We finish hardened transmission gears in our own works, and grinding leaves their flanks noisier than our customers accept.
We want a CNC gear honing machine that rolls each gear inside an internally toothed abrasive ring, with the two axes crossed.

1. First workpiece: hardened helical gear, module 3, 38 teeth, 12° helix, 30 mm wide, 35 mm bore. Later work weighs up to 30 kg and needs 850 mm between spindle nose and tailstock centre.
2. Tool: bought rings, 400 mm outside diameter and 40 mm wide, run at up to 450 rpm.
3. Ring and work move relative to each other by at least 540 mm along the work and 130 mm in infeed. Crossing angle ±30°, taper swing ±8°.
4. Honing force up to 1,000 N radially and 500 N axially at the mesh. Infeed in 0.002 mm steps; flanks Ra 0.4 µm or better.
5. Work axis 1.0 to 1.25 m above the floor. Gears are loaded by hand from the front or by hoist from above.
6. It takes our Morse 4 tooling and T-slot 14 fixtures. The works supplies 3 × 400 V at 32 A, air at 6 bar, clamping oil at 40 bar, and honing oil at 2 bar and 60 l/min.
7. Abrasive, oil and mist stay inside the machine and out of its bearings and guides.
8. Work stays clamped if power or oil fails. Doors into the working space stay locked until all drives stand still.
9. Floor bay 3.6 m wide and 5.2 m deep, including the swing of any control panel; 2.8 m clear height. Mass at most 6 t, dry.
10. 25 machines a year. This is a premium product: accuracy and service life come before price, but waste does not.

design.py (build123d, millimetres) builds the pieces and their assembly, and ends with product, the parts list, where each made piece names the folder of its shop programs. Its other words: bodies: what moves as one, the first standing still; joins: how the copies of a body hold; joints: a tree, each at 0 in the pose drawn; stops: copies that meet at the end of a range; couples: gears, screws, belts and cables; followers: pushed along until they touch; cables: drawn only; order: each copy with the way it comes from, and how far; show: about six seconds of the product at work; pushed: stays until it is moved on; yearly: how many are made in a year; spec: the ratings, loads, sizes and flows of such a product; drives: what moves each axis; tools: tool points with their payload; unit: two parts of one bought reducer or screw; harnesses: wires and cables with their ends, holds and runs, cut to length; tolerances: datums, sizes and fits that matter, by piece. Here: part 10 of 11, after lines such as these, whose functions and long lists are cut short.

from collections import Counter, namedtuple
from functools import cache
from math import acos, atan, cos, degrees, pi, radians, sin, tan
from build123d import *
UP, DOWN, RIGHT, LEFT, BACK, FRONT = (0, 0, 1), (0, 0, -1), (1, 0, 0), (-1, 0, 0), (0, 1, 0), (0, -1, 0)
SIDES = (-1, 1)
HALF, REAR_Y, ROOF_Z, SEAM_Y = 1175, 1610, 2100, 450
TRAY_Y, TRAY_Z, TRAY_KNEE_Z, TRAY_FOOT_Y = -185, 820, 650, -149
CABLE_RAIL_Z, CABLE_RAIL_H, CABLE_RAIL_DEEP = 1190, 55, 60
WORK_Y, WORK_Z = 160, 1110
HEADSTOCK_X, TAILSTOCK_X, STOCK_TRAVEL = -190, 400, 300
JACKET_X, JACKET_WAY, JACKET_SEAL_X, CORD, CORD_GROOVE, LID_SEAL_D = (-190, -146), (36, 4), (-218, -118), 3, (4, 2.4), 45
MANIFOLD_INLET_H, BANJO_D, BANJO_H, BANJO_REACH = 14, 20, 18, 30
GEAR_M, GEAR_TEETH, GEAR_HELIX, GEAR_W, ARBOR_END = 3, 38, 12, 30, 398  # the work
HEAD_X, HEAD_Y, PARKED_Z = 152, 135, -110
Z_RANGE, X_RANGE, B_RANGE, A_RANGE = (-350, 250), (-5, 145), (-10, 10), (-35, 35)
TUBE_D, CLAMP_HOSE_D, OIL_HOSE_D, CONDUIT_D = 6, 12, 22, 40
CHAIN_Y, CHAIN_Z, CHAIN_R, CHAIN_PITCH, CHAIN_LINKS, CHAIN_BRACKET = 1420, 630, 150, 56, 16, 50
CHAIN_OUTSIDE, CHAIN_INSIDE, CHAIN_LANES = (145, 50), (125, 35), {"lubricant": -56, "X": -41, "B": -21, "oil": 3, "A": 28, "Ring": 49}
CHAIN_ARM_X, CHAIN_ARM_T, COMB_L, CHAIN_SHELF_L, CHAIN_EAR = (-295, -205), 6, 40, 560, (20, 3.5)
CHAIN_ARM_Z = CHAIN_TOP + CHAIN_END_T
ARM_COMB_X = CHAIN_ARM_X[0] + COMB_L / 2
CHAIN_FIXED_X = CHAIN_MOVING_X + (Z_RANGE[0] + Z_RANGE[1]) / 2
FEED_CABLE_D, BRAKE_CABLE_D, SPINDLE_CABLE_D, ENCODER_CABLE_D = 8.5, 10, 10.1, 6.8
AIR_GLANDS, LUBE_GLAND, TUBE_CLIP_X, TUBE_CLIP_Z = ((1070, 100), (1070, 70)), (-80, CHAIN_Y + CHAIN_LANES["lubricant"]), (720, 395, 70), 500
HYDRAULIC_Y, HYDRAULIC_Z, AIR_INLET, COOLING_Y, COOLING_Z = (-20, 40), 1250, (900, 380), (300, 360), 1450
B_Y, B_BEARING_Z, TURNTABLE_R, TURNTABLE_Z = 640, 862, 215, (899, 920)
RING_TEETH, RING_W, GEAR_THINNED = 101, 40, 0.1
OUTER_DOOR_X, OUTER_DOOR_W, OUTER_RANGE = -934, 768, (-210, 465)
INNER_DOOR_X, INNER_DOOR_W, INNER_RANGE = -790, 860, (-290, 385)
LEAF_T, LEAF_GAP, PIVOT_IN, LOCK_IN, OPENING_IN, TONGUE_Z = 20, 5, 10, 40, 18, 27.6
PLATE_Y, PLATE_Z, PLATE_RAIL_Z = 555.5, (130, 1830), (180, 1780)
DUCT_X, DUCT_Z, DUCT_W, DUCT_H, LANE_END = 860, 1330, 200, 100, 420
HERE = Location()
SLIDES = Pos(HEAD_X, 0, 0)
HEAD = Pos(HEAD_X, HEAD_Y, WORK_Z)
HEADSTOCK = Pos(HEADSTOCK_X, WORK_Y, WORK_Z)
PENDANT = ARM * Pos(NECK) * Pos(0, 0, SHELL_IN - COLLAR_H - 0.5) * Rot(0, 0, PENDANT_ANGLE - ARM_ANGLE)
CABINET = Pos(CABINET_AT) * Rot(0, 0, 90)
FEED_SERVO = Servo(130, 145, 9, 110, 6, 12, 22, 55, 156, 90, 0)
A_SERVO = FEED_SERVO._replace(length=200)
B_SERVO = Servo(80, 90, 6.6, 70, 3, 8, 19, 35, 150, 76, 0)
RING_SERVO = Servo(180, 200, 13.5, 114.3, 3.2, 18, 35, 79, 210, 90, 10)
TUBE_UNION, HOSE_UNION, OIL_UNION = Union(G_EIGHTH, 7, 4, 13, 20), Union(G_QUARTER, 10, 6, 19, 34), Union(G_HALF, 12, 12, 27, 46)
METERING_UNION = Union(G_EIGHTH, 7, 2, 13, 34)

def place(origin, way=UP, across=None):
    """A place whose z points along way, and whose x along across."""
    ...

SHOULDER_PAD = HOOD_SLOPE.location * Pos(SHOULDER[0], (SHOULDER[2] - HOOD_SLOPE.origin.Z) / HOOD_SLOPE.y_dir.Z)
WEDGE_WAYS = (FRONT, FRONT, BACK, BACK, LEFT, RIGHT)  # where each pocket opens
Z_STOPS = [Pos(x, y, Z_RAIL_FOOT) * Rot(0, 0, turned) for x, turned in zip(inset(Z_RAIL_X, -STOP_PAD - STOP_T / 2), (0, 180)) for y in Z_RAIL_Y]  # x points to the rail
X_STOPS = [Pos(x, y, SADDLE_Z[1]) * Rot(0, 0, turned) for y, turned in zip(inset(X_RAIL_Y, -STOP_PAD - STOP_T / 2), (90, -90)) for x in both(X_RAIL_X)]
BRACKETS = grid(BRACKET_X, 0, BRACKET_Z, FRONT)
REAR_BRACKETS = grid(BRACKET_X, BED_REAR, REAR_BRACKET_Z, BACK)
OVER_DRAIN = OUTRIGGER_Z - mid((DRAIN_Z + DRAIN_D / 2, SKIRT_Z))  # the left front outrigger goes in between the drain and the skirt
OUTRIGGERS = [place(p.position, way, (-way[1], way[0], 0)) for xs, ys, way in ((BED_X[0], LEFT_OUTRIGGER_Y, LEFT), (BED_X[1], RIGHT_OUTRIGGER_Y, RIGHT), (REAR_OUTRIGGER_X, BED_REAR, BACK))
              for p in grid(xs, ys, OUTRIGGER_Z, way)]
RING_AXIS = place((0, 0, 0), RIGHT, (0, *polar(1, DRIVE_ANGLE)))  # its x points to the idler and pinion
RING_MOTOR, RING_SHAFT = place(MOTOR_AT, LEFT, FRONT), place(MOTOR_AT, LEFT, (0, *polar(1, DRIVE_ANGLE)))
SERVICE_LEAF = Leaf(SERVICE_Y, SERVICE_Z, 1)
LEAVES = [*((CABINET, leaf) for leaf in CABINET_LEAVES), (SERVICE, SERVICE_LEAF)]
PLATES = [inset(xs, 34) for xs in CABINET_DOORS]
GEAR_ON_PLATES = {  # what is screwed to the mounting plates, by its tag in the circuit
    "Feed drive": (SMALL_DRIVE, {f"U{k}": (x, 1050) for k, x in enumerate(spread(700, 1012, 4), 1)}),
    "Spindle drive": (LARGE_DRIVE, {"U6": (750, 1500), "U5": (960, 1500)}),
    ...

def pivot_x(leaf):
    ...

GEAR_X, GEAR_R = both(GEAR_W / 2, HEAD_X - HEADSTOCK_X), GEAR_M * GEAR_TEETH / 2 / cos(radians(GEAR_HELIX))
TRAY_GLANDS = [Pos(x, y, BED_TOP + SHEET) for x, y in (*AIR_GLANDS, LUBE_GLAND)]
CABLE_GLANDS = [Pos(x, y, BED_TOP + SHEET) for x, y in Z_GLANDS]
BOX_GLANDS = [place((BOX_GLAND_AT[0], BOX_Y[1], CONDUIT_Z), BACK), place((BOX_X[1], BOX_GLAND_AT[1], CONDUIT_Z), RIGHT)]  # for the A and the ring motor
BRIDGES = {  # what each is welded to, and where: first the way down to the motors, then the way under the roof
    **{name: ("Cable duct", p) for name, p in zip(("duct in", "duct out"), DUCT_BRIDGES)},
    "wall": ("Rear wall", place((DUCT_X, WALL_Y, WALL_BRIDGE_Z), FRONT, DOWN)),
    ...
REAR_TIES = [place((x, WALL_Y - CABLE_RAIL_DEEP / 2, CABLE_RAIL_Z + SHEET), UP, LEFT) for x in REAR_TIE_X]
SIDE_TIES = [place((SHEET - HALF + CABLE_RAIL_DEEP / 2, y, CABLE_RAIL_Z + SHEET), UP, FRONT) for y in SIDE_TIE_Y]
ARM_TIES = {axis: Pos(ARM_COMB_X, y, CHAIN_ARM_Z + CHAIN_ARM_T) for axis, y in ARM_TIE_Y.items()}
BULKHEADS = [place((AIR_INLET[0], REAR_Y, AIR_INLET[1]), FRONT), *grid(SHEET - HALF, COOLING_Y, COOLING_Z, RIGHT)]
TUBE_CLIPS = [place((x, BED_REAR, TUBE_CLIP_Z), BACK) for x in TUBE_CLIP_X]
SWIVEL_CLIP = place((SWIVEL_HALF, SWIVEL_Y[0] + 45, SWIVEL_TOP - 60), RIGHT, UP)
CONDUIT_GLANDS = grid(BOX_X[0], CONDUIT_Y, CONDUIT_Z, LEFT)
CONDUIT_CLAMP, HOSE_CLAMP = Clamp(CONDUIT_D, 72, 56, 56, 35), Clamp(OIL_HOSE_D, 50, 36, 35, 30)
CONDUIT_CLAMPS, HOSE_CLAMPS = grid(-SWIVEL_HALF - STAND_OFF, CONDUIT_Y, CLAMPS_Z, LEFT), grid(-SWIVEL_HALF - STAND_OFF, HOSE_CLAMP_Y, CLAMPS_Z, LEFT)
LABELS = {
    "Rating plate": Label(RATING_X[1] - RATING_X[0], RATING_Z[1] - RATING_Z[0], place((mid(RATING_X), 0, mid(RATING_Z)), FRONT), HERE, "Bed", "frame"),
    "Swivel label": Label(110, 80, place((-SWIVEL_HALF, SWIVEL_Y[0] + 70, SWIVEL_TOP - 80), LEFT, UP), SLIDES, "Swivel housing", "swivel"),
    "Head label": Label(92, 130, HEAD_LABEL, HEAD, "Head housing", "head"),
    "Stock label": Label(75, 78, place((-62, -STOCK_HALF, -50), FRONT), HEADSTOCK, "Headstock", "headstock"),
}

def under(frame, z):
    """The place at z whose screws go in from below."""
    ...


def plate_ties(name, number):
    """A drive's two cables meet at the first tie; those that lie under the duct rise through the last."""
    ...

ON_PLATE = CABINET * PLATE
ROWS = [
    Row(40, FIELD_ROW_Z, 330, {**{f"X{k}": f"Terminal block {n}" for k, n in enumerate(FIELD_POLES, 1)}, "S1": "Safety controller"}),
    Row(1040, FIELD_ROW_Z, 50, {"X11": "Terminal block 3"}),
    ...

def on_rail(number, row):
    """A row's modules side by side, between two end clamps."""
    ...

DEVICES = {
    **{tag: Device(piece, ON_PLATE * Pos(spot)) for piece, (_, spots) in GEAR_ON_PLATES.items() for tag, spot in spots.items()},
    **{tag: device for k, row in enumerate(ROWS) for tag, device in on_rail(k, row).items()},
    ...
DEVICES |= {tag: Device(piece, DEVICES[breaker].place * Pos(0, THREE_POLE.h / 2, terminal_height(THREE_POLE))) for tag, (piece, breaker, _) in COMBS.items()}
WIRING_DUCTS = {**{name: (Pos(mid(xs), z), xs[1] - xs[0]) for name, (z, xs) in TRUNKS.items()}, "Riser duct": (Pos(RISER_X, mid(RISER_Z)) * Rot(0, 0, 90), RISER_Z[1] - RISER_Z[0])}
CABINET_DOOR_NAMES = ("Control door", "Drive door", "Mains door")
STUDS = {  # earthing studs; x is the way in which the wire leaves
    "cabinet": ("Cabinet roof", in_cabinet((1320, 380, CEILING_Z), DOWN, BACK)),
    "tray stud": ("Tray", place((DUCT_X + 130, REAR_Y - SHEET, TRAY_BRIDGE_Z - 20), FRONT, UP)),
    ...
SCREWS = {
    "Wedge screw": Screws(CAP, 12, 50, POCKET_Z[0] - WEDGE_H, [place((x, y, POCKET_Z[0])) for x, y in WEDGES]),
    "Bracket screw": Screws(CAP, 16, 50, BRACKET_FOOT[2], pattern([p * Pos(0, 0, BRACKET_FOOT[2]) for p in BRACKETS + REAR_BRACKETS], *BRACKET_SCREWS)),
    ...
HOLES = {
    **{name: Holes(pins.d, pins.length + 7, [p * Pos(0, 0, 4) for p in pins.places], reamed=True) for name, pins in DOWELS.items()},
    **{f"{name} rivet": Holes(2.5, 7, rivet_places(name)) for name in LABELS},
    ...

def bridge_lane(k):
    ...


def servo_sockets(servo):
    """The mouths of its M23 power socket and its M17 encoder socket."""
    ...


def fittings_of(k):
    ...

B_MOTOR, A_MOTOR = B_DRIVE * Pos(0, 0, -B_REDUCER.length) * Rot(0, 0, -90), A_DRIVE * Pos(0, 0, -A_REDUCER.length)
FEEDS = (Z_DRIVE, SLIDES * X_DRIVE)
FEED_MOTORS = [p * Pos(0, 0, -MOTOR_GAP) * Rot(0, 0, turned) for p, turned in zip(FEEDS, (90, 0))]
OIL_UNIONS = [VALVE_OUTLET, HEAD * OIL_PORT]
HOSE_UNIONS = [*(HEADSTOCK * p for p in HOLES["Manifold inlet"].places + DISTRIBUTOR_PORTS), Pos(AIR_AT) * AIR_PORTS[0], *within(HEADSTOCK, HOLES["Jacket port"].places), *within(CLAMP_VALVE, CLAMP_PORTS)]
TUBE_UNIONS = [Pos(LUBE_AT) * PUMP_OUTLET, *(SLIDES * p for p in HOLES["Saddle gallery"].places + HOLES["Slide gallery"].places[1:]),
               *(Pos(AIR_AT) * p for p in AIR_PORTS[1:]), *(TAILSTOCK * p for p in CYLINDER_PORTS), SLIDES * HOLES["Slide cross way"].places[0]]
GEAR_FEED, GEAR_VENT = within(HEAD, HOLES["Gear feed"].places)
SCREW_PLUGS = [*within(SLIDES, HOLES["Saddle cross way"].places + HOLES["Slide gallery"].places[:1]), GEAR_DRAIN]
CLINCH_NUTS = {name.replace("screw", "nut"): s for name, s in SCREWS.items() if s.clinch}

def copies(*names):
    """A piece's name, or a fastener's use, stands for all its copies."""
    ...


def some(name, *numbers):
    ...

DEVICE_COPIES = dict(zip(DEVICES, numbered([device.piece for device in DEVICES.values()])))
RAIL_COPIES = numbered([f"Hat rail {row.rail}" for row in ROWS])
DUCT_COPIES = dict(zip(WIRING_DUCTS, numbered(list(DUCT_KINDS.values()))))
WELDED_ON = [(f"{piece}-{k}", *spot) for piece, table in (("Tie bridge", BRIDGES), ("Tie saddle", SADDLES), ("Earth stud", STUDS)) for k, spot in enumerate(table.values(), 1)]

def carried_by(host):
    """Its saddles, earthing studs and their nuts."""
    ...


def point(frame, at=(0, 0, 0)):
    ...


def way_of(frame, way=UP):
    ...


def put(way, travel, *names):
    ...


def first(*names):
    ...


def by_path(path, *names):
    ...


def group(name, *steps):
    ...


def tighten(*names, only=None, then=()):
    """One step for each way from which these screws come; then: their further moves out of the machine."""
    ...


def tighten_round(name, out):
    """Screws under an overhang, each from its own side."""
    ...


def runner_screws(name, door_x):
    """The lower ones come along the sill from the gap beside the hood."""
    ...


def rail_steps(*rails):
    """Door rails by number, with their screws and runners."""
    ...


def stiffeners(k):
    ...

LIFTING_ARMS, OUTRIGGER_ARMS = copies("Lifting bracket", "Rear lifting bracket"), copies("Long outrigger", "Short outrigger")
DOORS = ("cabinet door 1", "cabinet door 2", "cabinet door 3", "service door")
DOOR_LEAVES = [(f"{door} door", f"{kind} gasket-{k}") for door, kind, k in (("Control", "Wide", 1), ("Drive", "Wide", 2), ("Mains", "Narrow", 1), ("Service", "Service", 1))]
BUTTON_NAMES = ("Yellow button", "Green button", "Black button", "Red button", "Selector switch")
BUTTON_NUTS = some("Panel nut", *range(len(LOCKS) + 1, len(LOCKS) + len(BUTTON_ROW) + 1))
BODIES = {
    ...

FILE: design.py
    "swivel": ["Turntable", "B bearing inner", "B sector", "Counter sector", "Tube clip-8", "Swivel housing", "Swivel label", "Corner label", "Junction box", "Conduit gland", "Box gland", "Stand-off", "Conduit clamp", "Hose clamp", "A bearing outer", "A reducer", "A motor"],
    "a motor": ["A reducer hub", "A motor shaft"],
    "head": ["Head housing", "Metering union", "Breather-2", "Screw plug-3", "Overflow valve", "Ring shim", "A bearing inner", "A shaft", "A hub washer", "A reducer shaft", "Left head cover", "Right head cover", *some("Ring seal", 1, 2), *some("Ring bearing outer", 1, 2),
             "Idler bearing inner", "Idler stud", "Idler sleeve", "Ring motor", "Pinion cover", "Pinion cap", "Oil block", "Oil pipe", "Oil union-2", "Head label"],
    "ring": ["Ring carrier", *some("Ring bearing inner", 1, 2), "Ring spacer", "Honing ring", "Clamp ring", "Flinger", "Drive pin"],
    "idler": ["Idler", "Idler bearing outer"],
    "ring motor": ["Ring pinion", "Ring pinion washer", "Ring motor shaft"],
    "headstock": ["Headstock", "Slot bar-1", *some("Ledge plug", 1, 2), "Pinion screw-1", "Nose cap", *some("Front bearing outer", 1, 2), "Spindle stator", "Rear bearing outer", "Rear cap", "Distributor", "Torque rod", "Lid", "Stock label", "Manifold", "Sensor bar", "Sensor holder", "Gap sensor", "Spare chuck",
                  "Outer spacer", "Scanning head", "Power socket", "Encoder socket", "Manifold elbow", "Banjo screw", *some("Hose union", 1, 2, 3, 4, 6, 7), *some("Tube clip", 4, 5, 6, 7),
                  "Bearing cartridge", "Nose seal", "Rear seal", "Jacket seal", "Rear jacket seal", "Lid seal", "Sensor arm", "Sensor slide", "Tooth sensor", *some("Side screw", 1, 2)],
    "head crank": ["Crank pinion-1"],
    "spindle": ["Spindle", *some("Front bearing inner", 1, 2), "Inner spacer", "Front lock nut", "Spindle rotor", "Encoder ring", "Rear bearing inner", "Lock nut M70-1", "Clamp cylinder", "Chuck flange", "Arbor"],
    "collet": ["Clamp piston", "Draw bar", "Pull rod", "Cross pin", "Thrust ring", "Collet", "Work gear"],
    "tailstock": ["Tailstock", "Slot bar-2", *some("Ledge plug", 3, 4), "Pinion screw-2", "Quill key", "Quill cylinder", "Tailstock plug", "Clamping lever", "Quill wiper", "Grease nipple", "Breather-1", *some("Tube union", 7, 8), *some("Side screw", 3, 4)],
    "tail crank": ["Crank pinion-2"],
    "quill": ["Quill", "Live centre", "Lock nut M70-2", "Piston rod"],
    "centre": ["Centre point"],
    "arm": ["Arm", "Arm bush", "Elbow boot", "Long boot", "Swivel spigot", "Swing stop-2"],
    "pendant": ["Pendant frame", "Collar", "Swivel bush", "Set screw", "Pendant shell", "Pendant trim", "Pendant post", "Pendant back", "Disk drive", "Bar clamp", "Bar", "Front plate", "Screen panel", "Screen", "Screen keys", "Machine panel", "Machine keys",
                "Override dial", "Stop plate", "Stop button", "Button strip", "Legend plate", *BUTTON_NAMES, *BUTTON_NUTS, "Hand wheel case", "Tie mount"],
    "hand wheel": ["Hand wheel"],
    **{door: [*DOOR_LEAVES[k], f"Lock housing-{k + 1}", f"Panel nut-{k + 1}", *fittings_of(k), *stiffeners(k), *carried_by(DOOR_LEAVES[k][0])] for k, door in enumerate(DOORS)},
    **{f"lock {k}": [f"Lock insert-{k}", f"Lock tongue-{k}"] for k in (1, 2, 3, 4)},
}
BODIES["service door"] += ["Grip plate", "Switch pad", "Guard bolt-2"]


def feed_group(axis, k):
    return group(f"{axis} screw", first(f"{axis} screw", f"{axis} nut"), put(way_of(FEEDS[k - 1], DOWN), 120, f"Fixed support-{k}", f"Fixed support race-{k}"), put(way_of(FEEDS[k - 1], DOWN), 60, f"Screw lock nut-{k}"))


def feed_motor(axis, k):
    out = way_of(FEEDS[k - 1], DOWN)
    return [*by_path([way_of(FEEDS[k - 1], (0, 0, -10)), (0, 0, 250)], f"Motor bracket-{k}"), *put(UP, 250, f"{axis} bracket dowel"), *tighten(f"{axis} bracket screw"), *put(out, 130, f"Coupling-{k}"),
            *by_path([way_of(FEEDS[k - 1], (0, 0, -60)), (0, 0, 300)], f"Feed motor-{k}", f"Feed motor shaft-{k}"), *tighten(f"{axis} motor screw", then=[way_of(FEEDS[k - 1], (0, 0, -150)), (0, 0, 250)])]


def fit(name, places, *numbers, travel=40):
    """Fittings that go into their ports, each along its own axis."""
    return [step for k in numbers for step in put(way_of(places[k - 1]), travel, f"{name}-{k}")]


def label_steps(name):
    out = way_of(LABELS[name].place)
    return put(out, 20, name) + put(out, 10, f"{name} rivet")


CLINCHED_IN = [
    ("Left tray side", "Wall nut", range(1, 7)), ("Right tray side", "Wall nut", range(7, 13)), ("Chain shelf", "Chain nut", (1, 2)),
    ("Cabinet frame", "Cabinet pivot nut", range(1, 13)), ("Right side wall", "Service pivot nut", range(1, 5)),
    ("Right base side", "Cover nut", range(1, 11)), ("Left base front", "Hatch nut", range(1, 5)), ("Rear wall", "Rear hatch nut", range(1, 7)),
]


def clinch(*hosts):
    """Self-clinching nuts go in from behind their sheet."""
    nuts = [(CLINCH_NUTS[name], name, k) for host, name, numbers in CLINCHED_IN if host in hosts for k in numbers]
    return [step for s, name, k in nuts for step in put(way_of(s.frame * s.places[k - 1], DOWN), 8, *some(name, k))]


def oiled_slide(name, first_meter, first_seal):
    """A slide with its metering units and their seals."""
    return [*first(name), *put(DOWN, 80, *some("Metering unit", *range(first_meter, first_meter + 5))), *put(DOWN, 10, *some("Feed seal", *range(first_seal, first_seal + 4)))]

def sliding_door_group(name, pane, *handle):
    inward = (0, 1, -0.2)
    return group(name, first(name), put(LEFT, 10, f"{name} rib-1"), put(RIGHT, 10, f"{name} rib-2"), put(inward, 500, f"Pane rim-{pane}"), *handle,
                 *[put(inward, 500, f"{layer}-{pane}") for layer in ("Pane seal", "Door pane", "Pane frame")], tighten(name.replace("door", "pane screw")))


def hinged_door_steps(k):
    """The door is set on its lower pivot with the tongue behind the frame, then the upper pivot comes down. The service door is hung ajar, for its bolt, and gets its tongue last."""
    frame, leaf = LEAVES[k]
    out, inward, n = way_of(frame, FRONT), way_of(frame, BACK), k + 1
    pivot_screws, spots = ("Cabinet pivot screw", 4 * k) if k < 3 else ("Service pivot screw", 0)
    low, high = (("Pivot", 2), ("Stop pivot", 0)) if leaf.side > 0 else (("Stop pivot", 0), ("Pivot", 2))
    fitted = {name: put(out, 20, name) + tighten(f"{name} screw", then=[(-100, 0, 0), (0, -900, 0)] * (name == "Switch handle")) for name in fittings_of(k)}
    over_shaft = fitted.pop("Switch handle", [])
    inner = put(inward, 30, "Switch pad") + put(out, 20, "Grip plate") + put(inward, 30, "Guard bolt-2") + tighten("Service bolt screw") if leaf is SERVICE_LEAF else put(inward, 30, *stiffeners(k))
    tongue, ajar = put(inward, 10, f"Lock tongue-{n}") + tighten(f"Tongue {n} screw"), leaf is SERVICE_LEAF
    swung = {"turn": {"at": point(frame, (pivot_x(leaf), PIVOT_IN, 0)), "axis": (0, 0, leaf.side), "angle": 20}} if ajar else {}
    return [
        *group(DOORS[k], first(DOOR_LEAVES[k][0]), weld_on(DOOR_LEAVES[k][0]), inner, put(inward, 30, DOOR_LEAVES[k][1]), put(out, 40, f"Lock housing-{n}", f"Lock insert-{n}"),
               put(inward, 35, f"Panel nut-{n}"), tongue * (not ajar), *fitted.values()),
        *put(out, 20, f"{low[0]}-{n}"), *tighten(pivot_screws, only=(spots + low[1], spots + low[1] + 1)),
        by_path([(0, 0, 8.5), way_of(frame, (15 * leaf.side, 0, 0)), way_of(frame, (0, -200, 0))], f"@{DOORS[k]}")[0] | swung,
        *by_path([(0, 0, 9), way_of(frame, (0, -60, 0))], f"{high[0]}-{n}"), *tighten(pivot_screws, only=(spots + high[1], spots + high[1] + 1)), *over_shaft, *tongue * ajar,
    ]


def weld_on(*hosts):
    return [step for copy, host, spot in WELDED_ON if host in hosts for step in put(way_of(spot), 30, copy)]


def earth_nut(number, host, spot):
    """A door's nut is reached from behind the door beside it."""
    beside = [(-100, 0, 0), (0, 700 if host == CABINET_DOOR_NAMES[0] else -700, 0)] * (host in CABINET_DOOR_NAMES)
    return by_path([way_of(spot, (0, 0, 15)), *beside], f"Earth nut-{number}")


def plate_steps(plate, xs, *more):
    """A mounting plate is fitted out on the bench; the modules snap onto their rails, and the end clamps slide on from the right."""
    on_plate = lambda spot: xs[0] < (CABINET.inverse() * spot).position.X < xs[1]
    screws = lambda name: tighten(name, only=[k for k, p in enumerate(SCREWS[name].places) if on_plate(CABINET * p)])
    rows = {k: row for k, row in enumerate(ROWS) if xs[0] < row.x < xs[1]}
    gear = [DEVICE_COPIES[tag] for tag, device in DEVICES.items() if device.piece in GEAR_ON_PLATES and on_plate(device.place)]
    return [*group(plate, first(plate), put(RIGHT, 20, *[RAIL_COPIES[k] for k in rows]), screws("Hat rail screw"),
                   *[by_path([(130, 0, 0)] if tag in row.modules else [(0, row.rail, 0), (20, 0, 0)], DEVICE_COPIES[tag]) for k, row in rows.items() for tag in on_rail(k, row)],
                   put(RIGHT, 130, *gear), screws("Control gear screw"), *more,
                   put(RIGHT, 300, *[DUCT_COPIES[name] for name, (spot, _) in WIRING_DUCTS.items() if on_plate(ON_PLATE * spot)]), screws("Duct screw")), *put(RIGHT, 700, f"@{plate}")]


FACE, REAR = way_of(PENDANT, FRONT), way_of(PENDANT, BACK)
ORDER = sum([
    first("Levelling wedge"), put(UP, 100, "Bed"), *[tighten("Wedge screw", only=[k], then=[[200 * w for w in way]]) for k, way in enumerate(WEDGE_WAYS)],
    *[group(f"bracket {k}", first(f"Bracket foot-{k}"), *[put(way_of(p), 20, copy) for copy in (arm, f"Bracket head-{k}", f"Bracket spool-{k}")]) + put(way_of(p), 50, f"@bracket {k}")
      for k, (arm, p) in enumerate(zip(LIFTING_ARMS, BRACKETS + REAR_BRACKETS), 1)],
    tighten("Bracket screw"), label_steps("Rating plate"), put(BACK, 20, *some("Tube clip", 1, 2, 3)), tighten("Clip screw"),
    *[group(f"outrigger {k}", first(f"Outrigger foot-{k}"), put(way_of(p), 20, arm)) for k, (arm, p) in enumerate(zip(OUTRIGGER_ARMS, OUTRIGGERS), 1)],
    *[put(way_of(p), 50, f"@outrigger {k}") for k, p in enumerate(OUTRIGGERS[1:], 2)], tighten("Outrigger screw", only=range(2, 2 * len(OUTRIGGERS))),
    *[group(f"stop {k}", first(f"Rail stop-{k}"), put(way_of(p, RIGHT), 10, f"Stop pad-{k}")) for k, p in enumerate(Z_STOPS + X_STOPS, 1)],
    put(RIGHT, 50, "Lubrication pump", "Air service unit"), tighten("Lubricator screw", "Air unit screw"), fit("Tube union", TUBE_UNIONS, 1, 5, 6), fit("Hose union", HOSE_UNIONS, 5),
    group("tray", first("Tray"), put(UP, 300, "Cover track"), put(UP, 300, "Cover stop"), put(UP, 300, "Way rim-1"), put(UP, 300, "Way rim-2"), put(UP, 100, "Door sill"), put(LEFT, 50, "Left tray side"), put(RIGHT, 50, "Right tray side"), put(DOWN, 100, "Left skirt", "Right skirt"), put(DOWN, 100, "Sump"), put(DOWN, 50, "Drain stub"), put(FRONT, 100, "Drain pipe"),
          group("chain shelf", first("Chain shelf"), clinch("Chain shelf")), put(UP, 300, "@chain shelf"), weld_on("Tray"), clinch("Left tray side", "Right tray side")),
    put(UP, 500, "@tray"), tighten("Tray screw"), by_path([(-1, 0, 0), (0, 0, -OVER_DRAIN), (0, -500, 0)], "@outrigger 1"), tighten("Outrigger screw", only=(0, 1), then=[(0, 0, -250), (0, -500, 0)]),
    put(UP, 300, "Tray gland", "Cable gland", "Services gland"), by_path([(0, 0, -150), (300, 0, 0)], *some("Gland nut", 1, 2)), put(DOWN, 20, "Gland nut-3", *some("Cable gland nut", 1, 2, 3)),
    group("oil valve", first("Oil valve"), fit("Oil union", OIL_UNIONS, 1)), by_path([(0, -70, 0), (0, 0, 300)], "@oil valve"), put(BACK, 40, "Valve nut"),
    rail_steps(1, 3), put(UP, 100, "Door stop"), tighten("Door stop screw"), put(UP, 100, "Door pad"),
    group("left base", first("Left base side"), put(FRONT, 80, "Left base front"), clinch("Left base front")), put(FRONT, 1900, "@left base"),
    group("right base", first("Right base side"), put(FRONT, 80, "Right base front"), clinch("Right base side")), put(FRONT, 1900, "@right base"),
    *[tighten("Base side screw", only=range(2 + 2 * side, 6 + 2 * side), then=[(-60 * side, 0, 0), (0, 1600, 0)]) for side in SIDES],
    group("base back", first("Base back"), fit("Bulkhead", BULKHEADS, 1), put(BACK, 30, "Bulkhead nut-1")), put(BACK, 60, "@base back"), tighten("Base back screw"), put(FRONT, 200, "Drain hatch"), tighten("Hatch screw"), put(FRONT, 100, "Drain coupling"),
    # Z
    put(UP, 250, "Z rail"), tighten("Z rail screw"), by_path([(-500, 0, 0), (0, 0, 250)], *some("Z carriage", 1, 2)), by_path([(400, 0, 0), (0, 0, 250)], *some("Z carriage", 3, 4)),
    *[put(UP, 250, f"@stop {k}") for k in (1, 2, 3, 4)], tighten("Z stop screw"),
    feed_group("Z", 1), put(UP, 250, "@Z screw"), tighten("Z support screw", only=(0, 1, 3, 4)), feed_motor("Z", 1),
    group("saddle", oiled_slide("Saddle", 1, 1), fit("Screw plug", SCREW_PLUGS, 1), fit("Tube union", TUBE_UNIONS, 2, 3), put(FRONT, 20, "Saddle skirt"), tighten("Saddle skirt screw")),
    by_path([(-520, 0, 0), (0, 0, 250)], "@saddle"), tighten("Z block screw"), tighten("Z nut screw", then=[(300, 0, 0), (0, 0, 250)]),
    by_path([(-40, 0, 0), (0, 0, 250)], "Free support", "Free support race"), tighten("Z support screw", only=(2, 5)),
    group("inner way cover", first("Inner way cover"), put(DOWN, 50, *some("Glider", 3, 4, 5, 6)), tighten("Inner glider screw")), put(UP, 250, "@inner way cover"),
    group("left way cover", first("Left way cover"), put(DOWN, 50, *some("Glider", 1, 2)), tighten("Left glider screw")), put(UP, 250, "@left way cover"),
    group("right way cover", first("Right way cover"), put(DOWN, 200, "Cover wiper"), tighten("Wiper screw")), put(UP, 250, "@right way cover"), tighten("Way cover screw"),
    # X
    put(UP, 100, "X rail"), tighten("X rail screw"), put(BACK, 700, *some("X carriage", 1, 3)), put(BACK, 310, *some("X carriage", 2, 4)),
    *[put(UP, 100, f"@stop {k}") for k in (5, 6, 7, 8)], tighten("X stop screw"),
    feed_group("X", 2), put(UP, 100, "@X screw"), tighten("X support screw"), feed_motor("X", 2),
    group("cross slide", oiled_slide("Cross slide", 6, 5), fit("Screw plug", SCREW_PLUGS, 2), fit("Tube union", TUBE_UNIONS, 4, 9)),
    by_path([(0, -120, 0), (0, 0, 200)], "@cross slide"), tighten("X block screw"), tighten("X nut screw", then=[(0, 100, 0), (0, 0, 200)]), put(FRONT, 30, "Apron"), put(FRONT, 30, "Apron strip"), tighten("Apron screw"),
    put(UP, 20, "Slide lid"), tighten("Slide lid screw"), put(UP, 200, "Rail hood"), tighten("Rail hood screw"), put(UP, 300, "Energy chain", "Chain end"), tighten("Chain screw", then=[(0, 0, 400)]),
    group("chain arm", first("Chain arm"), put(DOWN, 20, "Chain gusset")), put(UP, 400, "@chain arm"), tighten("Chain arm screw", then=[(0, 20, 0), (-150, 0, 0), (0, 0, 500)]), tighten("Chain end screw"),
    # B and A
    put(UP, 60, "B bearing outer", "B bearing inner"), tighten("B bearing screw"), put(UP, 30, "Turntable"), tighten("Turntable screw"), put(UP, 40, "Sector dowel"), put(UP, 30, "B sector"), put(UP, 30, "Counter sector"), tighten("Sector screw"),
    put(UP, 40, "B stand dowel"), put(UP, 100, "B stand"), tighten("B stand screw"),
    group("B reducer", first("B reducer", "B reducer shaft", "B reducer hub"), put(DOWN, 50, "B pinion"), put(DOWN, 10, "B pinion washer"), tighten("B pinion screw")), put(UP, 70, "@B reducer"), tighten_round("B reducer screw", 60),
    put(UP, 50, "B motor", "B motor shaft"), tighten("B motor screw"),
    put(UP, 400, "Swivel housing"), put(UP, 60, "Swivel dowel"), tighten("Swivel foot screw"), label_steps("Swivel label"), put(FRONT, 20, "Corner label"), put(UP, 20, "Junction box"), tighten("Box screw"),
    put(LEFT, 20, "Conduit gland"), fit("Box gland", BOX_GLANDS, 1, 2), put(LEFT, 20, "Stand-off"), tighten("Stand-off screw"), put(LEFT, 20, "Conduit clamp", "Hose clamp"), tighten("Conduit clamp screw", "Hose clamp screw"),
    put(RIGHT, 20, "Tube clip-8"), tighten("Swivel clip screw"),
    group("A bearing", first("A bearing outer", "A bearing inner"), put(BACK, 20, "A shaft"), tighten("A shaft screw")), put(FRONT, 300, "@A bearing"), tighten("A bearing screw"),
    put(BACK, 110, "A reducer", "A reducer shaft", "A reducer hub"), tighten_round("A reducer screw", 60), put(FRONT, 230, "A hub washer"), tighten("A hub screw", then=[(0, -200, 0)]), put(BACK, 70, "A motor", "A motor shaft"), tighten("A motor screw"),
    # head
    group("idler", first("Idler"), put(LEFT, 30, "Idler bearing outer", "Idler bearing inner")),
    group("carrier", first("Ring carrier"), put(LEFT, 40, "Ring bearing outer-1", "Ring bearing inner-1")),
    group("left cover", first("Left head cover"), put(RIGHT, 20, "Ring seal-1")), group("right cover", first("Right head cover"), put(LEFT, 20, "Ring seal-2")),
    group("clamp ring", first("Clamp ring"), put(RIGHT, 20, "Drive pin")),
    group("pinion cover", first("Pinion cover"), put(LEFT, 20, "Pinion cap")), group("oil feed", first("Oil block"), put(FRONT, 30, "Oil pipe"), fit("Oil union", OIL_UNIONS, 2)),
    group("head", first("Head housing"), put(RIGHT, 100, "Idler sleeve"), [{"put": ["@idler"], "path": [way_of(RING_AXIS, (-150, 0, 0)), [-100, 0, 0]]}], put(RIGHT, 100, "Idler stud"), put(LEFT, 120, "@carrier"), put(RIGHT, 60, "Ring bearing outer-2", "Ring bearing inner-2"),
          put(LEFT, 40, "@left cover"), put(RIGHT, 40, "Ring shim"), put(RIGHT, 40, "@right cover"), tighten("Head cover screw"), put(RIGHT, 40, "Flinger"), tighten("Flinger screw"),
          put(RIGHT, 90, "Ring motor", "Ring motor shaft"), tighten("Ring motor screw"), put(LEFT, 120, "Ring pinion"), put(LEFT, 40, "Ring pinion washer"), tighten("Ring pinion screw"), put(LEFT, 20, "@pinion cover"), tighten("Pinion cover screw"),
          put(LEFT, 110, "Ring spacer"), put(LEFT, 90, "Honing ring"), put(LEFT, 50, "@clamp ring"), tighten("Ring clamp screw"),
          put(LEFT, 50, "@oil feed"), tighten("Oil block screw"), label_steps("Head label"), put(UP, 20, "Metering union", "Breather-2"), put(DOWN, 20, "Screw plug-3", "Overflow valve")),
    # table and stocks
    group("table", first("Table"), put(UP, 20, "Rack"), tighten("Rack screw"), put(UP, 10, "Table scale"), put(UP, 60, "Stock stop"), put(LEFT, 700, "Slot bar-1"), put(RIGHT, 600, "Slot bar-2")),
    put(UP, 200, "@table"), tighten("Table screw"), put(UP, 10, "Table plug"),
    by_path([(0, -20, 0), (0, 0, 700)], "@head"), tighten("Head screw"),
    group("nose cap", first("Nose cap"), put(LEFT, 20, "Nose seal")), group("lid", first("Lid"), put(DOWN, 10, "Lid seal")),
    group("stator", first("Spindle stator"), put(LEFT, 40, "Rear jacket seal"), put(RIGHT, 40, "Jacket seal")),
    group("spindle", first("Spindle"), put(LEFT, 400, "@nose cap"), put(LEFT, 360, "Front bearing outer-1", "Front bearing inner-1"), put(LEFT, 340, "Inner spacer", "Outer spacer"),
          put(LEFT, 340, "Front bearing outer-2", "Front bearing inner-2"), put(LEFT, 320, "Front lock nut"), put(LEFT, 400, "Bearing cartridge"),
          put(LEFT, 280, "Spindle rotor"), put(LEFT, 110, "Encoder ring"), put(LEFT, 100, "Rear bearing outer", "Rear bearing inner"), put(LEFT, 80, "Lock nut M70-1")),
    group("collet", first("Collet"), put(RIGHT, 10, "Thrust ring")),
    group("arbor", first("Arbor"), put(LEFT, 320, "Pull rod"), put(RIGHT, 80, "@collet"), put(UP, 40, "Cross pin"), put(RIGHT, 80, "Work gear")),
    group("headstock", first("Headstock"), put(LEFT, 280, "@stator"), put(BACK, 20, "Power socket"), put(RIGHT, 400, "@spindle"), tighten("Nose cap screw"),
          group("rear cap", first("Rear cap"), put(LEFT, 20, "Rear seal"), put(RIGHT, 20, "Scanning head"), tighten("Scanning head screw")), put(LEFT, 120, "@rear cap"), tighten("Rear cap screw"), put(LEFT, 400, "Draw bar"), put(LEFT, 200, "Torque rod"), put(LEFT, 80, "Clamp cylinder", "Clamp piston", "Distributor"), put(RIGHT, 60, "Chuck flange"), tighten("Chuck flange screw"),
          put(UP, 20, "@lid"), tighten("Lid screw"), label_steps("Stock label"), put(BACK, 20, "Encoder socket"),
          group("manifold", first("Manifold"), fit("Hose union", HOSE_UNIONS, 1, 2), put(UP, 20, "Manifold elbow"), put(UP, 30, "Banjo screw")), put(FRONT, 100, "@manifold"), tighten("Manifold screw"),
          fit("Hose union", HOSE_UNIONS, 3, 4, 6, 7), put(RIGHT, 20, "Sensor bar"), tighten("Sensor bar screw"), tighten("Bar edge screw"),
          put(RIGHT, 20, "Sensor holder"), tighten("Sensor holder screw"), put(UP, 20, "Gap sensor"), put(BACK, 30, *some("Tube clip", 4, 5)), tighten("Sensor clip screw"),
          put(RIGHT, 400, "@arbor"), tighten("Arbor screw"), group("sensor slide", first("Sensor slide"), put(FRONT, 20, "Tooth sensor"), tighten("Tooth sensor screw")),
          group("sensor arm", first("Sensor arm"), put(UP, 40, "@sensor slide"), tighten("Sensor slide screw"), put(DOWN, 30, *some("Tube clip", 6, 7)), tighten("Arm clip screw")),
          put(BACK, 80, "@sensor arm"), tighten("Sensor arm screw")),
    by_path([(-200, 0, 0), (0, 0, 700)], "@headstock"), put(FRONT, 20, *some("Side screw", 1, 2)), tighten("Headstock clamp screw"), put(UP, 20, "Spare chuck"),
    group("tailstock", first("Tailstock"), put(LEFT, 20, "Quill wiper"), put(BACK, 20, "Grease nipple", "Breather-1"), put(LEFT, 200, "Quill"), put(UP, 90, "Quill key"), put(RIGHT, 140, "Quill cylinder", "Piston rod"), tighten("Cylinder screw"),
          fit("Tube union", TUBE_UNIONS, 7, 8), group("live centre", first("Live centre", "Centre point"), put(RIGHT, 130, "Lock nut M70-2")), put(LEFT, 120, "@live centre"), put(FRONT, 20, "Tailstock plug")),
    by_path([(20, 0, 0), (0, 0, 700)], "@tailstock"), put(FRONT, 20, *some("Side screw", 3, 4)), tighten("Tailstock clamp screw"), put(UP, 20, *some("Ledge plug", 1, 2, 3, 4)), put(FRONT, 80, "Clamping lever"),
    put(FRONT, 30, *some("Crank pinion", 1, 2)), put(FRONT, 60, *some("Pinion screw", 1, 2)),
    # enclosure
    group("rear wall", first("Rear wall"), clinch("Rear wall"), put(FRONT, 80, "Rear trough"), weld_on("Rear wall"), put(FRONT, 20, "Duct collar")), put(UP, 100, "@rear wall"),
    group("left wall", first("Left side wall"), put(RIGHT, 80, "Side trough")), put(LEFT, 100, "@left wall"),
    group("right wall", first("Right side wall"), clinch("Right side wall"), weld_on("Right side wall"),
          put(LEFT, 30, "Lock bracket"), put(RIGHT, 60, "Guard lock-2"), tighten("Service lock screw"), hinged_door_steps(3)), put(RIGHT, 150, "@right wall"), tighten("Rear wall screw"),
    # cabinet
    group("cabinet", first("Cabinet floor"), put(DOWN, 20, "Plinth end"), put(DOWN, 130, "Plinth side"), put(DOWN, 20, "Skid"), put(UP, 20, "Cabinet shell"), put(RIGHT, 620, "Plate rail"), group("door frame", first("Cabinet frame"), clinch("Cabinet frame"), put(LEFT, 20, "Mullion")), put(RIGHT, 60, "@door frame"),
          group("cabinet roof", first("Cabinet roof"), weld_on("Cabinet roof")), put(UP, 40, "@cabinet roof"),
          group("duct", first("Cable duct"), put(BACK, 50, *some("Tie bridge", 1, 6)), put(FRONT, 50, *some("Tie bridge", 2, 7))), put(FRONT, 20, "@duct"),
          weld_on("Cabinet shell"), tighten("End screw"), put(UP, 20, "Supply gland"), by_path([(0, 0, -300), (700, 0, 0)], "Cable gland nut-4")),
    put(BACK, 100, "@cabinet"), put(UP, 20, "Brake resistor"), tighten("Resistor screw", then=[(0, 0, -300), (600, 0, 0)]), put(FRONT, 20, "Socket panel"), tighten("Socket panel screw"),
    plate_steps("Control plate", PLATES[0], put(RIGHT, 300, "Board spacer"), put(RIGHT, 300, "Interface board"), tighten("Board screw")),
    *[plate_steps(plate, xs, by_path([(0, 0, 12), (300, 0, 0)], comb)) for plate, xs, comb in (("Drive plate", PLATES[1], "Long busbar"), ("Mains plate", PLATES[2], "Short busbar"))], tighten("Mounting plate screw"),
    # hood, doors and roof
    group("hood", first("Hood"), put(LEFT, 20, "Hood rib"), put(way_of(SHOULDER_PAD, DOWN), 30, "Arm backing"), put(LEFT, 2400, "Roof beam"), put(RIGHT, 60, "Right front wall"), put(LEFT, 60, "Left front wall"),
          weld_on("Hood", "Left front wall"), put(RIGHT, 40, "Guard lock-1"), tighten("Guard lock screw"), by_path([(70, 0, 0), (0, 600, 0)], *some("Bulkhead", 2, 3)), put(LEFT, 30, *some("Bulkhead nut", 2, 3)),
          group("clamp valve", first("Clamp valve"), fit("Hose union", HOSE_UNIONS, 8, 9, 10, 11)), by_path([(70, 0, 0), (0, 600, 0)], "@clamp valve"), tighten("Clamp valve screw")),
    put(UP, 1400, "@hood"),
    *[tighten("Wall screw", only=range(3 + 3 * side, 6 + 3 * side), then=[(-80 * side, 0, 0), (0, 0, 870), (0, -100, 0), (-900 * side, 0, 0), (0, 0, 500)]) for side in SIDES],
    *[tighten("Wall screw", only=range(6 + 3 * side, 9 + 3 * side), then=[(-80 * side, -20, 0), (0, 0, 1400)]) for side in SIDES],
    *[tighten("Seam screw", only=range(2 + 2 * side, 6 + 2 * side), then=[(-80 * side, 0, 0), (0, 0, 1300)]) for side in SIDES],
    put(LEFT, 20, "Wall plug-1"), put(RIGHT, 20, "Wall plug-2"), put(way_of(SHOULDER_PAD), 20, "Name strip"), tighten("Strip screw"),
    by_path([(-300, 0, 0), (0, 0, 100)], "Door lock"), tighten("Door lock screw", then=[(0, 0, -40), (-400, 0, 0), (0, -150, 0), (0, 0, 250)]), rail_steps(2, 4),
    sliding_door_group("Outer door", 1), sliding_door_group("Inner door", 2, put((0, -1, 0.2), 50, "Door handle"), tighten("Handle screw")),
    group("doors", first("@Inner door"), put(DOWN, 20, "Door tongue"), tighten("Tongue screw"), put(LEFT, 800, "@Outer door"),
          put(LEFT, 20, "Guard bolt-1"), tighten("Guard bolt screw")),
    put(UP, 1400, "@doors"), runner_screws("Outer runner screw", OUTER_DOOR_X), runner_screws("Inner runner screw", INNER_DOOR_X),
    group("roof", first("Roof"), put(DOWN, 20, "Roof joist"), weld_on("Roof", *copies("Roof joist")), put(DOWN, 20, "Work lamp"), tighten("Lamp screw", then=[(0, 80, 0), (0, 0, -100)]), put(UP, 30, "Mist filter"), tighten("Filter screw")),
    put(UP, 120, "@roof"), tighten("Roof screw"),
    # pendant
    put(way_of(SHOULDER_PAD), 30, "Shoulder bracket"), tighten("Shoulder screw"),
    group("swivel", first("Collar"), put(DOWN, 60, "Swivel bush"), put(DOWN, 100, "Swivel spigot")),
    group("arm", first("Arm"), [{"put": copies(name), "along": "Arm-1"} for name in ("Long boot", "Elbow boot")], put(DOWN, 30, "Arm bush-1"), put(UP, 30, "Arm bush-2"), put(DOWN, 20, "Swing stop-2"), put(DOWN, 40, "@swivel")),
    put(FRONT, 300, "@arm"), put(DOWN, 60, "Arm pin-1"), put(UP, 60, "Arm pin-2"), put(DOWN, 40, "Swing stop-1"),
    group("panels", first("Front plate"), put(FACE, 70, "Screen panel", "Screen", "Screen keys"), tighten("Screen panel screw"), put(FACE, 70, "Machine panel", "Machine keys", "Override dial", "Stop plate", "Stop button"), tighten("Machine panel screw"),
          put(FACE, 20, "Button strip"), put(FACE, 20, "Legend plate"), put(FACE, 60, *BUTTON_NAMES), put(REAR, 60, *BUTTON_NUTS), put(FACE, 50, "Hand wheel case", "Hand wheel"), tighten("Wheel screw"), put(REAR, 20, "Tie mount")),
    group("pendant", first("Pendant frame"), put(REAR, 30, "Pendant shell"), put(REAR, 50, "Pendant post"), put(REAR, 170, "Pendant trim-1"), put(REAR, 20, "Pendant trim-2"),
          put(way_of(PENDANT, RIGHT), 30, *some("Bar clamp", 1, 2)), put(way_of(PENDANT, LEFT), 30, *some("Bar clamp", 3, 4)), tighten("Bar clamp screw"), put(UP, 600, "Bar"), put(REAR, 10, "Set screw"),
          put(REAR, 220, "@panels"), tighten("Front plate screw"), put(way_of(PENDANT, LEFT), 150, "Disk drive"), tighten("Disk drive screw")),
    put(DOWN, 50, "@pendant"), tighten("Collar screw", then=[way_of(PENDANT, (0, 230, 0)), (0, -800, 0)]), put(REAR, 20, "Pendant back"), tighten("Pendant back screw"),
    # what shuts the wiring in
    by_path([(0, 90, 0), (450, 0, 0)], "Duct seal"), put(RIGHT, 30, "Duct lid"), *[hinged_door_steps(k) for k in (1, 2, 0)], *[earth_nut(k, *stud) for k, stud in enumerate(STUDS.values(), 1)],
    put(BACK, 20, "Rear hatch"), tighten("Rear hatch screw"),
    group("base cover", first("Base cover"), put(LEFT, 10, "Sight window")), put(RIGHT, 30, "@base cover"), tighten("Cover screw"),
    by_path([(0, 0, 30), (0, -400, 0)], "Black spare belt", "Grey spare belt"),
], [])

MESH_X = WORK_Y - HEAD_Y + GEAR_M * RING_TEETH / 2 - GEAR_R - 0.1  # the X slide's place as the flanks meet, at the ring's front under the oil pipe
STOCKS_APART = {"headstock": -STOCK_TRAVEL, "tailstock": STOCK_TRAVEL}  # the slides have their whole travel between them
SHUT = {"outer door": OUTER_RANGE[0], "inner door": INNER_RANGE[1]}


def honing(turns, z=0, b=0):
    """The work keeps step with the ring, and turns on along its helix as Z and B move the mesh along it."""
    shift = z + radians(b) * (B_Y - WORK_Y + GEAR_R)
    work = 360 * turns * RING_TEETH / GEAR_TEETH + degrees(shift * tan(radians(GEAR_HELIX)) / GEAR_R)
    return {"move": {"ring": 360 * turns, "spindle": work, "centre": work, "z axis": z, "b axis": b}, "seconds": 0.5, "steady": True}


def held(frame, way=UP, at=(0, 0, 0)):
    return {"at": point(frame, at), "along": way_of(frame, way)}


def fitted(copy, frame, high):
    return {"on": copy, "by": "fitting", "at": point(frame, (0, 0, high)), "out": way_of(frame)}


def oil_end(k):
    """The hose lies over the bore's middle; the fitting's face is its rim."""
    mouth = OIL_UNIONS[k - 1] * Pos(0, 0, OIL_UNION.high)
    return {**fitted(f"Oil union-{k}", mouth * Pos(OIL_UNION.bore / 2, 0), 0), "pins": {"1": point(mouth)}}


def hose_end(k):
    return fitted(f"Hose union-{k}", HOSE_UNIONS[k - 1], HOSE_UNION.high)


def tube_end(k):
    return fitted(f"Tube union-{k}", TUBE_UNIONS[k - 1], TUBE_UNION.high)


def bulkhead_end(k):
    return fitted(f"Bulkhead-{k}", BULKHEADS[k - 1], HOSE_UNION.high)


def elbow_end(k):
    return fitted(f"Manifold elbow-{k}", HEADSTOCK * HOLES["Manifold riser"].places[k - 1] * place((0, 0, BANJO_H / 2), LEFT), BANJO_REACH)


def tray_gland(k):
    return {"by": f"Tray gland-{k}", **held(TRAY_GLANDS[k - 1], at=(0, 0, 5))}


def tie(copy, spot, d):
    """A bundle, d across, that is tied on a place."""
    return {"tie": copy, **held(spot, RIGHT, (0, 0, d / 2))}


def chain_ties(lane, d):
    """A line is tied to the shelf and under the arm, in front of the chain's two ends."""
    y = CHAIN_Y + CHAIN_LANES[lane]
    return {"shelf": tie("Chain shelf-1", Pos(CHAIN_FIXED_X - COMB_L / 2, y, CHAIN_Z), d), "arm": tie("Chain arm-1", SLIDES * place((ARM_COMB_X, y, CHAIN_ARM_Z), DOWN), d)}


def harness(name, ends, holds, runs, **more):
    """Each run is a list of ends, holds and points; CUT_LENGTHS gives what no number in it does."""
    lengths = iter(CUT_LENGTHS.get(name, ()))
    cut = lambda via: [item for stop, after in zip(via, via[1:]) for item in ([stop, next(lengths, 0)] if isinstance(stop, str) and not isinstance(after, int) else [stop])] + via[-1:]
    return {"name": name, "ends": ends, "holds": holds, "runs": [{**run, "via": cut(run["via"])} if isinstance(run, dict) else cut(run) for run in runs], **more}


def hose(name, kind, d, after, start, end, *runs, **holds):
    return harness(name, {"in": start, "out": end}, holds, runs, after=after, cables=[{"kind": kind, "d": d, "from": "in", "to": "out"}])


CUT_LENGTHS = {  # the free lengths of each harness's runs, in their order
    "Honing oil": [530, 1010, 1150], "Saddle lubricant": [670, 340, 340, 285, 230, 540], "Slide lubricant": [350], "Head lubricant": [530, 900],
    "Cooling supply": [1080], "Cooling return": [1130], "Air supply": [515],
    "Quill back": [1075, 880], "Quill forward": [1075, 830], "Clamp supply": [1030], "Release supply": [1030], "Clamp line": [375], "Release line": [335],
    "Spindle motor": [320, 465, 345, 430, 307, 475, 451, 451, 451, 415, 431, 1055, 1060],
    "Ring motor": [475, 430, 555, 307, 385, 515, 425, 380, 1415, 233, 335, 1220, 1320],
    "A motor": [250, 385, 380, 485, 307, 385, 530, 425, 375, 1235, 233, 215, 450, 510],
    "B motor": [285, 375, 495, 595, 307, 385, 545, 425, 420, 415, 1015, 1000],
    "X motor": [265, 320, 365, 360, 375, 307, 385, 565, 425, 410, 515, 340, 340], "Z motor": [375, 355, 360, 380, 430, 307, 385, 475, 600, 235, 275],
    "Stator leads": [86], "Encoder leads": [64], "Sensors": [145, 680, 265, 165, 1195, 265, 435, 125, 155, 1305, 920, 255, 665, 160], "Supply": [52, 98, 350, 210],
    "U5 24 V": [220], "U4 24 V": [590], "U6 bus": [220], "U5 bus": [590], "U1 bus": [275], "U5 safe stop": [220], "U4 safe stop": [590], "DC link": [275],
    **{name: [length] for k in (1, 2, 3) for name, length in ((f"U{k} 24 V", 85), (f"U{k} mains", 85), (f"U{k} safe stop", 105), (f"U{k + 1} bus", 100))},
    "Control unit": [180, 325], "Signals": [520], "Oil unit socket": [270, 350], "Brake resistor": [435, 340, 335],
    "Cabinet earth": [315], "Control door earth": [350], "Drive door earth": [370], "Mains door earth": [350],
    "Control door": [265, 270, 225, 400, 465, 455], "Cooler": [650, 520, 370],
    "Mist filter": [180, 320, 320, 245, 330, 320, 290, 250, 415], "Work lamp": [145, 510, 320, 230, 330, 320, 290, 400, 300, 300, 270],
    "Guards": [180, 180, 185, 190, 200, 405, 320, 235, 330, 315, 290, 305, 280, 145, 560, 455, 495, 570, 505, 140, 130, 410, 330, 330, 330, 330, 330, 420, 185, 175],
    "Services": [145, 145, 145, 150, 655, 590, 306, 390, 385, 215, 720, 435, 360, 315, 515, 355, 450, 435, 340, 280, 225],
    "Pendant": [180, 390, 390, 320, 245, 330, 315, 290, 305, 280, 495, 1625, 220, 280],
    "Screen": [150], "Disk drive": [255], "Hand wheel": [120],
}
THROUGH_CHAIN = {"via": ["shelf", CHAIN_LINKS * CHAIN_PITCH + 2 * CHAIN_BRACKET + COMB_L + Z_RANGE[1], "arm"], "chain": True}
OIL_HOSE, PRESSURE_HOSE, AIR_HOSE, TUBE = ("black NBR oil hose DN16, 10 bar", OIL_HOSE_D), ("black hydraulic hose DN6, 250 bar", CLAMP_HOSE_D), ("PU hose", CLAMP_HOSE_D), ("PA hose", TUBE_D)
HOSES = [
    hose("Honing oil", *OIL_HOSE, "Pinion screw-2", oil_end(1), oil_end(2),
         ["in", "shelf"], THROUGH_CHAIN, ["arm", [-330, 1300, 950], [-260, 950, 940], "clamp", [-130, 680, 1620], [0, 430, 1760], "out"],
         **chain_ties("oil", OIL_HOSE_D), clamp={"by": "Hose clamp-1", **held(SLIDES * HOSE_CLAMPS[0], FRONT, (0, 0, HOSE_CLAMP.high / 2))}),
    hose("Saddle lubricant", *TUBE, "Pinion screw-2", tube_end(1), tube_end(2),
         ["in", [880, 1200, 490], "clip 1", "clip 2", "clip 3", [-70, 1330, 510], "gland", [-40, 1364, 680], "shelf"], THROUGH_CHAIN, ["arm", [-200, 1340, 880], [-70, 1300, 730], "out"],
         **chain_ties("lubricant", TUBE_D), gland=tray_gland(3), **{f"clip {k}": {"by": f"Tube clip-{k}", **held(p, LEFT, (0, 0, 5))} for k, p in enumerate(TUBE_CLIPS, 1)}),
    hose("Slide lubricant", *TUBE, "Pinion screw-2", tube_end(3), tube_end(4), ["in", [367, 1260, 785], "out"]),
    hose("Head lubricant", *TUBE, "Pinion screw-2", tube_end(9), fitted("Metering union-1", GEAR_FEED, METERING_UNION.high), ["in", [530, 670, 950], "clip", [350, 540, 1640], [240, 450, 1780], "out"],
         clip={"by": "Tube clip-8", **held(SLIDES * SWIVEL_CLIP, RIGHT, (0, 0, 5))}),
    *[hose(f"Cooling {name}", *PRESSURE_HOSE, "@hood", bulkhead_end(2 + k), hose_end(6 + k), ["in", [-800, COOLING_Y[k], 1520], [HEADSTOCK_X + JACKET_X[k] - 60, 420 + 30 * k, 1280], "out"]) for k, name in enumerate(("supply", "return"))],
    hose("Air supply", *AIR_HOSE, "@base back", bulkhead_end(1), hose_end(5), ["in", "out"]),
    *[hose(name, *TUBE, "Pinion screw-2", tube_end(4 + k), tube_end(6 + k), ["in", [890 + 25 * k, 760, 380], [1010 + 20 * k, 280, 420], "gland", [1050, AIR_GLANDS[k - 1][1] + 90, 840], [740 + 70 * k, 350, 1060], "out"], gland=tray_gland(k))
      for k, name in ((1, "Quill back"), (2, "Quill forward"))],
    *[hose(f"{name} supply", *PRESSURE_HOSE, "@hood", hose_end(7 + k), hose_end(k), ["in", [-800, HYDRAULIC_Y[k - 1], 1050], "out"]) for k, name in ((1, "Clamp"), (2, "Release"))],
    *[hose(f"{name} line", *PRESSURE_HOSE, "Pinion screw-2", elbow_end(k), hose_end(5 - k), ["in", "out"]) for k, name in ((1, "Clamp"), (2, "Release"))],
]

# Each motor has a power cable and an encoder cable, which run together from its drive, but for the two conduits.
Motor = namedtuple("Motor", "drive number copy sockets cable d amps brake")
SPINDLE_SOCKETS = [HEADSTOCK * p * Pos(0, 0, 22) for p in HOLES["Spindle socket"].places]
sockets_at = lambda frame, servo: [frame * p for p in servo_sockets(servo)]

MOTORS = {
    "Spindle": Motor("Spindle drive", 2, "Spindle stator-1", SPINDLE_SOCKETS, "4x2.5", SPINDLE_CABLE_D, 11.9, False),
    "Ring": Motor("Spindle drive", 1, "Ring motor-1", sockets_at(HEAD * RING_MOTOR, RING_SERVO), "4x2.5", SPINDLE_CABLE_D, 11.9, False),
    "A": Motor("Feed drive", 1, "A motor-1", sockets_at(SLIDES * A_MOTOR, A_SERVO), "6x1.5", BRAKE_CABLE_D, 5.4, True),
    "B": Motor("Feed drive", 2, "B motor-1", sockets_at(SLIDES * B_MOTOR, B_SERVO), "6x1.5", BRAKE_CABLE_D, 2.6, True),
    "X": Motor("Feed drive", 3, "Feed motor-2", sockets_at(FEED_MOTORS[1], FEED_SERVO), "4x1.5", FEED_CABLE_D, 5.4, False),
    "Z": Motor("Feed drive", 4, "Feed motor-1", sockets_at(FEED_MOTORS[0], FEED_SERVO), "4x1.5", FEED_CABLE_D, 5.4, False),
}
PLATES_IN = "@Mains plate"  # the step after which the wiring begins
MOTOR_CORES = (("U", 1, "black"), ("V", 2, "brown"), ("W", 6, "grey"), ("PE", 3, "green-yellow"))
ENCODER_CORES = (("+5V", "brown"), ("0V", "white"), ("CLOCK+", "green"), ("CLOCK-", "yellow"), ("DATA+", "grey"), ("DATA-", "pink"), ("KTY+", "red"), ("KTY-", "blue"))


def bundle(axis):
    return MOTORS[axis].d + ENCODER_CABLE_D


def bridge(name, lane, d):
    return tie(f"Tie bridge-{list(BRIDGES).index(name) + 1}", BRIDGES[name][1] * bridge_lane(lane), d)


def on_bridge(name, axis):
    """The motors keep their order on each bridge."""
    return bridge(name, list(MOTORS).index(axis), bundle(axis))


def from_drive(axis):
    """Along the mounting plates and through the duct."""
    motor = MOTORS[axis]
    unit, spots = GEAR_ON_PLATES[motor.drive]
    x, z = list(spots.values())[motor.number - 1]
    ends = {name: {"on": f"{motor.drive}-{motor.number}", "by": by, "at": point(CABINET, (x, PLATE_Y - out, z - unit.upright / 2 + 7)), "out": DOWN, "row": RIGHT, "keyed": "label"}
            for name, by, out in (("power", f"pluggable 5.08 {4 + 2 * motor.brake}", 80), ("feedback", "D-sub 15", 35))}
    holds = {f"plate {k}": tie("Drive plate-1" if spot.position.X > PLATES[1][0] else "Control plate-1", CABINET * spot, bundle(axis)) for k, spot in enumerate(plate_ties(motor.drive, motor.number), 1)}
    runs = [[*holds, "duct in"], ["plate 1", "power"], ["plate 1", "feedback"], {"via": ["duct in", "duct out"], "in": "Cable duct-1"}]
    return ends, holds | {"duct in": on_bridge("duct in", axis), "duct out": on_bridge("duct out", axis)}, runs


def down_the_wall(axis):
    wall = on_bridge("wall", axis)
    return {"wall": wall}, [["duct out", [wall["at"][0], REAR_Y - 110, CABLE_RAIL_Z + 30], "wall"]]


def to_chain(axis):
    """Along the tray's back and through the chain."""
    holds = {"tray 1": on_bridge("tray 1", axis), "tray 2": on_bridge("tray 2", axis), **chain_ties(axis, bundle(axis))}
    x, _, z = holds["tray 2"]["at"]
    return holds, [["wall", [DUCT_X - 110, REAR_Y - 60, TRAY_Z - 10], "tray 1", "tray 2", [x - 140, 1500, z - 50], "shelf"], THROUGH_CHAIN]


def through_conduit(k):
    """From the chain's arm up to the junction box, and out of it again."""
    clamp, gland, out = SLIDES * CONDUIT_CLAMPS[k - 1], SLIDES * CONDUIT_GLANDS[k - 1], SLIDES * BOX_GLANDS[2 - k]
    holds = {"clamp": {"by": f"Conduit clamp-{k}", **held(clamp, FRONT, (0, 0, CONDUIT_CLAMP.high / 2))}, "box in": {"by": f"Conduit gland-{k}", **held(gland, DOWN, (0, 0, 23))},
             "box out": {"by": f"Box gland-{3 - k}", **held(out, UP, (0, 0, 8))}}
    sag = [[-530 + 60 * k, 1300, 930], [-480 + 70 * k, 900 - 40 * (2 - k), 900]]
    return holds, [{"via": ["arm", *sag, "clamp", "box in"], "cover": "conduit 30"}, ["box in", "box out"]]


def over_arm(axis, *way):
    return {"top": tie("Chain arm-1", SLIDES * ARM_TIES[axis], bundle(axis))}, [["arm", *way, "top"]]


def to_plugs(hold, *way):
    return {}, [[hold, *way, end] for end in ("motor", "encoder")]


def motor_harness(axis, *stretches):
    """stretches: holds and runs from the duct on to the motor."""
    motor, (ends, holds, runs) = MOTORS[axis], from_drive(axis)
    on = ("Power socket-1", "Encoder socket-1") if axis == "Spindle" else (motor.copy,) * 2
    ends |= {name: {"on": copy, "by": by, "at": point(p), "out": way_of(p), "fitted_in_place": True} for name, copy, by, p in zip(("motor", "encoder"), on, ("M23 6", "M17 12"), motor.sockets)}
    for more, onward in stretches:
        holds, runs = holds | more, runs + onward
    power = [(*core, motor.amps * (core[0] != "PE")) for core in MOTOR_CORES] + [("BRAKE+", 4, "red", 0.6), ("BRAKE-", 5, "blue", 0.6)] * motor.brake
    return harness(f"{axis} motor", ends, holds, runs, after=PLATES_IN, cables=[
        {"kind": f"{motor.cable} screened chain cable", "d": motor.d, "from": "power", "to": "motor", "cores": [[f"{axis} {net}", str(k), str(pin), colour, amps] for k, (net, pin, colour, amps) in enumerate(power, 1)]},
        {"kind": "8x0.25 screened chain cable", "d": ENCODER_CABLE_D, "from": "feedback", "to": "encoder", "cores": [[f"{axis} {net}", str(k), str(k), colour, 0.1] for k, (net, colour) in enumerate(ENCODER_CORES, 1)]}])


def spindle_leads(name, after, unit, spot, socket, way, wires):
    """Inside the headstock, from a unit to the back of its socket."""
    back = SPINDLE_SOCKETS[socket == "Encoder socket-1"] * under(HERE, -31)
    ends = {"unit": {"on": unit, "by": "lead", "at": point(HEADSTOCK * spot), "out": way_of(HEADSTOCK * spot)}, "socket": {"on": socket, "by": "solder", "at": point(back), "out": way_of(back), "pitch": 2}}
    return harness(name, ends, {}, [["unit", point(HEADSTOCK, way), "socket"]], after=after, wires=[[f"Spindle {net}", f"unit.{k}", f"socket.{k}", wire, amps] for k, (net, wire, amps) in enumerate(wires, 1)])


UNDER_TRAY = ({name: {"by": f"Cable gland-{k}", **held(CABLE_GLANDS[k - 1], way, (0, 0, 8))} for k, name, way in ((1, "down", DOWN), (2, "up", UP))}, [["wall", "down", [950, 1240, 450], "up"]])
IN_TROUGHS = ({f"{name.lower()} {n}": tie(f"{name} trough-1", spot, bundle("Spindle")) for name, spots in (("Rear", REAR_TIES), ("Side", SIDE_TIES)) for n, spot in enumerate(spots, 1)},
              [{"via": ["duct out", [710, 1490, 1280], [590, 1555, 1245], "rear 1"], "cover": "ties"}, {"via": ["rear 1", "rear 2", "rear 3", "rear 4"], "in": "Rear trough-1"}, {"via": ["rear 4", [-1100, 1535, 1245], "side 1"], "cover": "ties"}, {"via": ["side 1", "side 2"], "in": "Side trough-1"}])
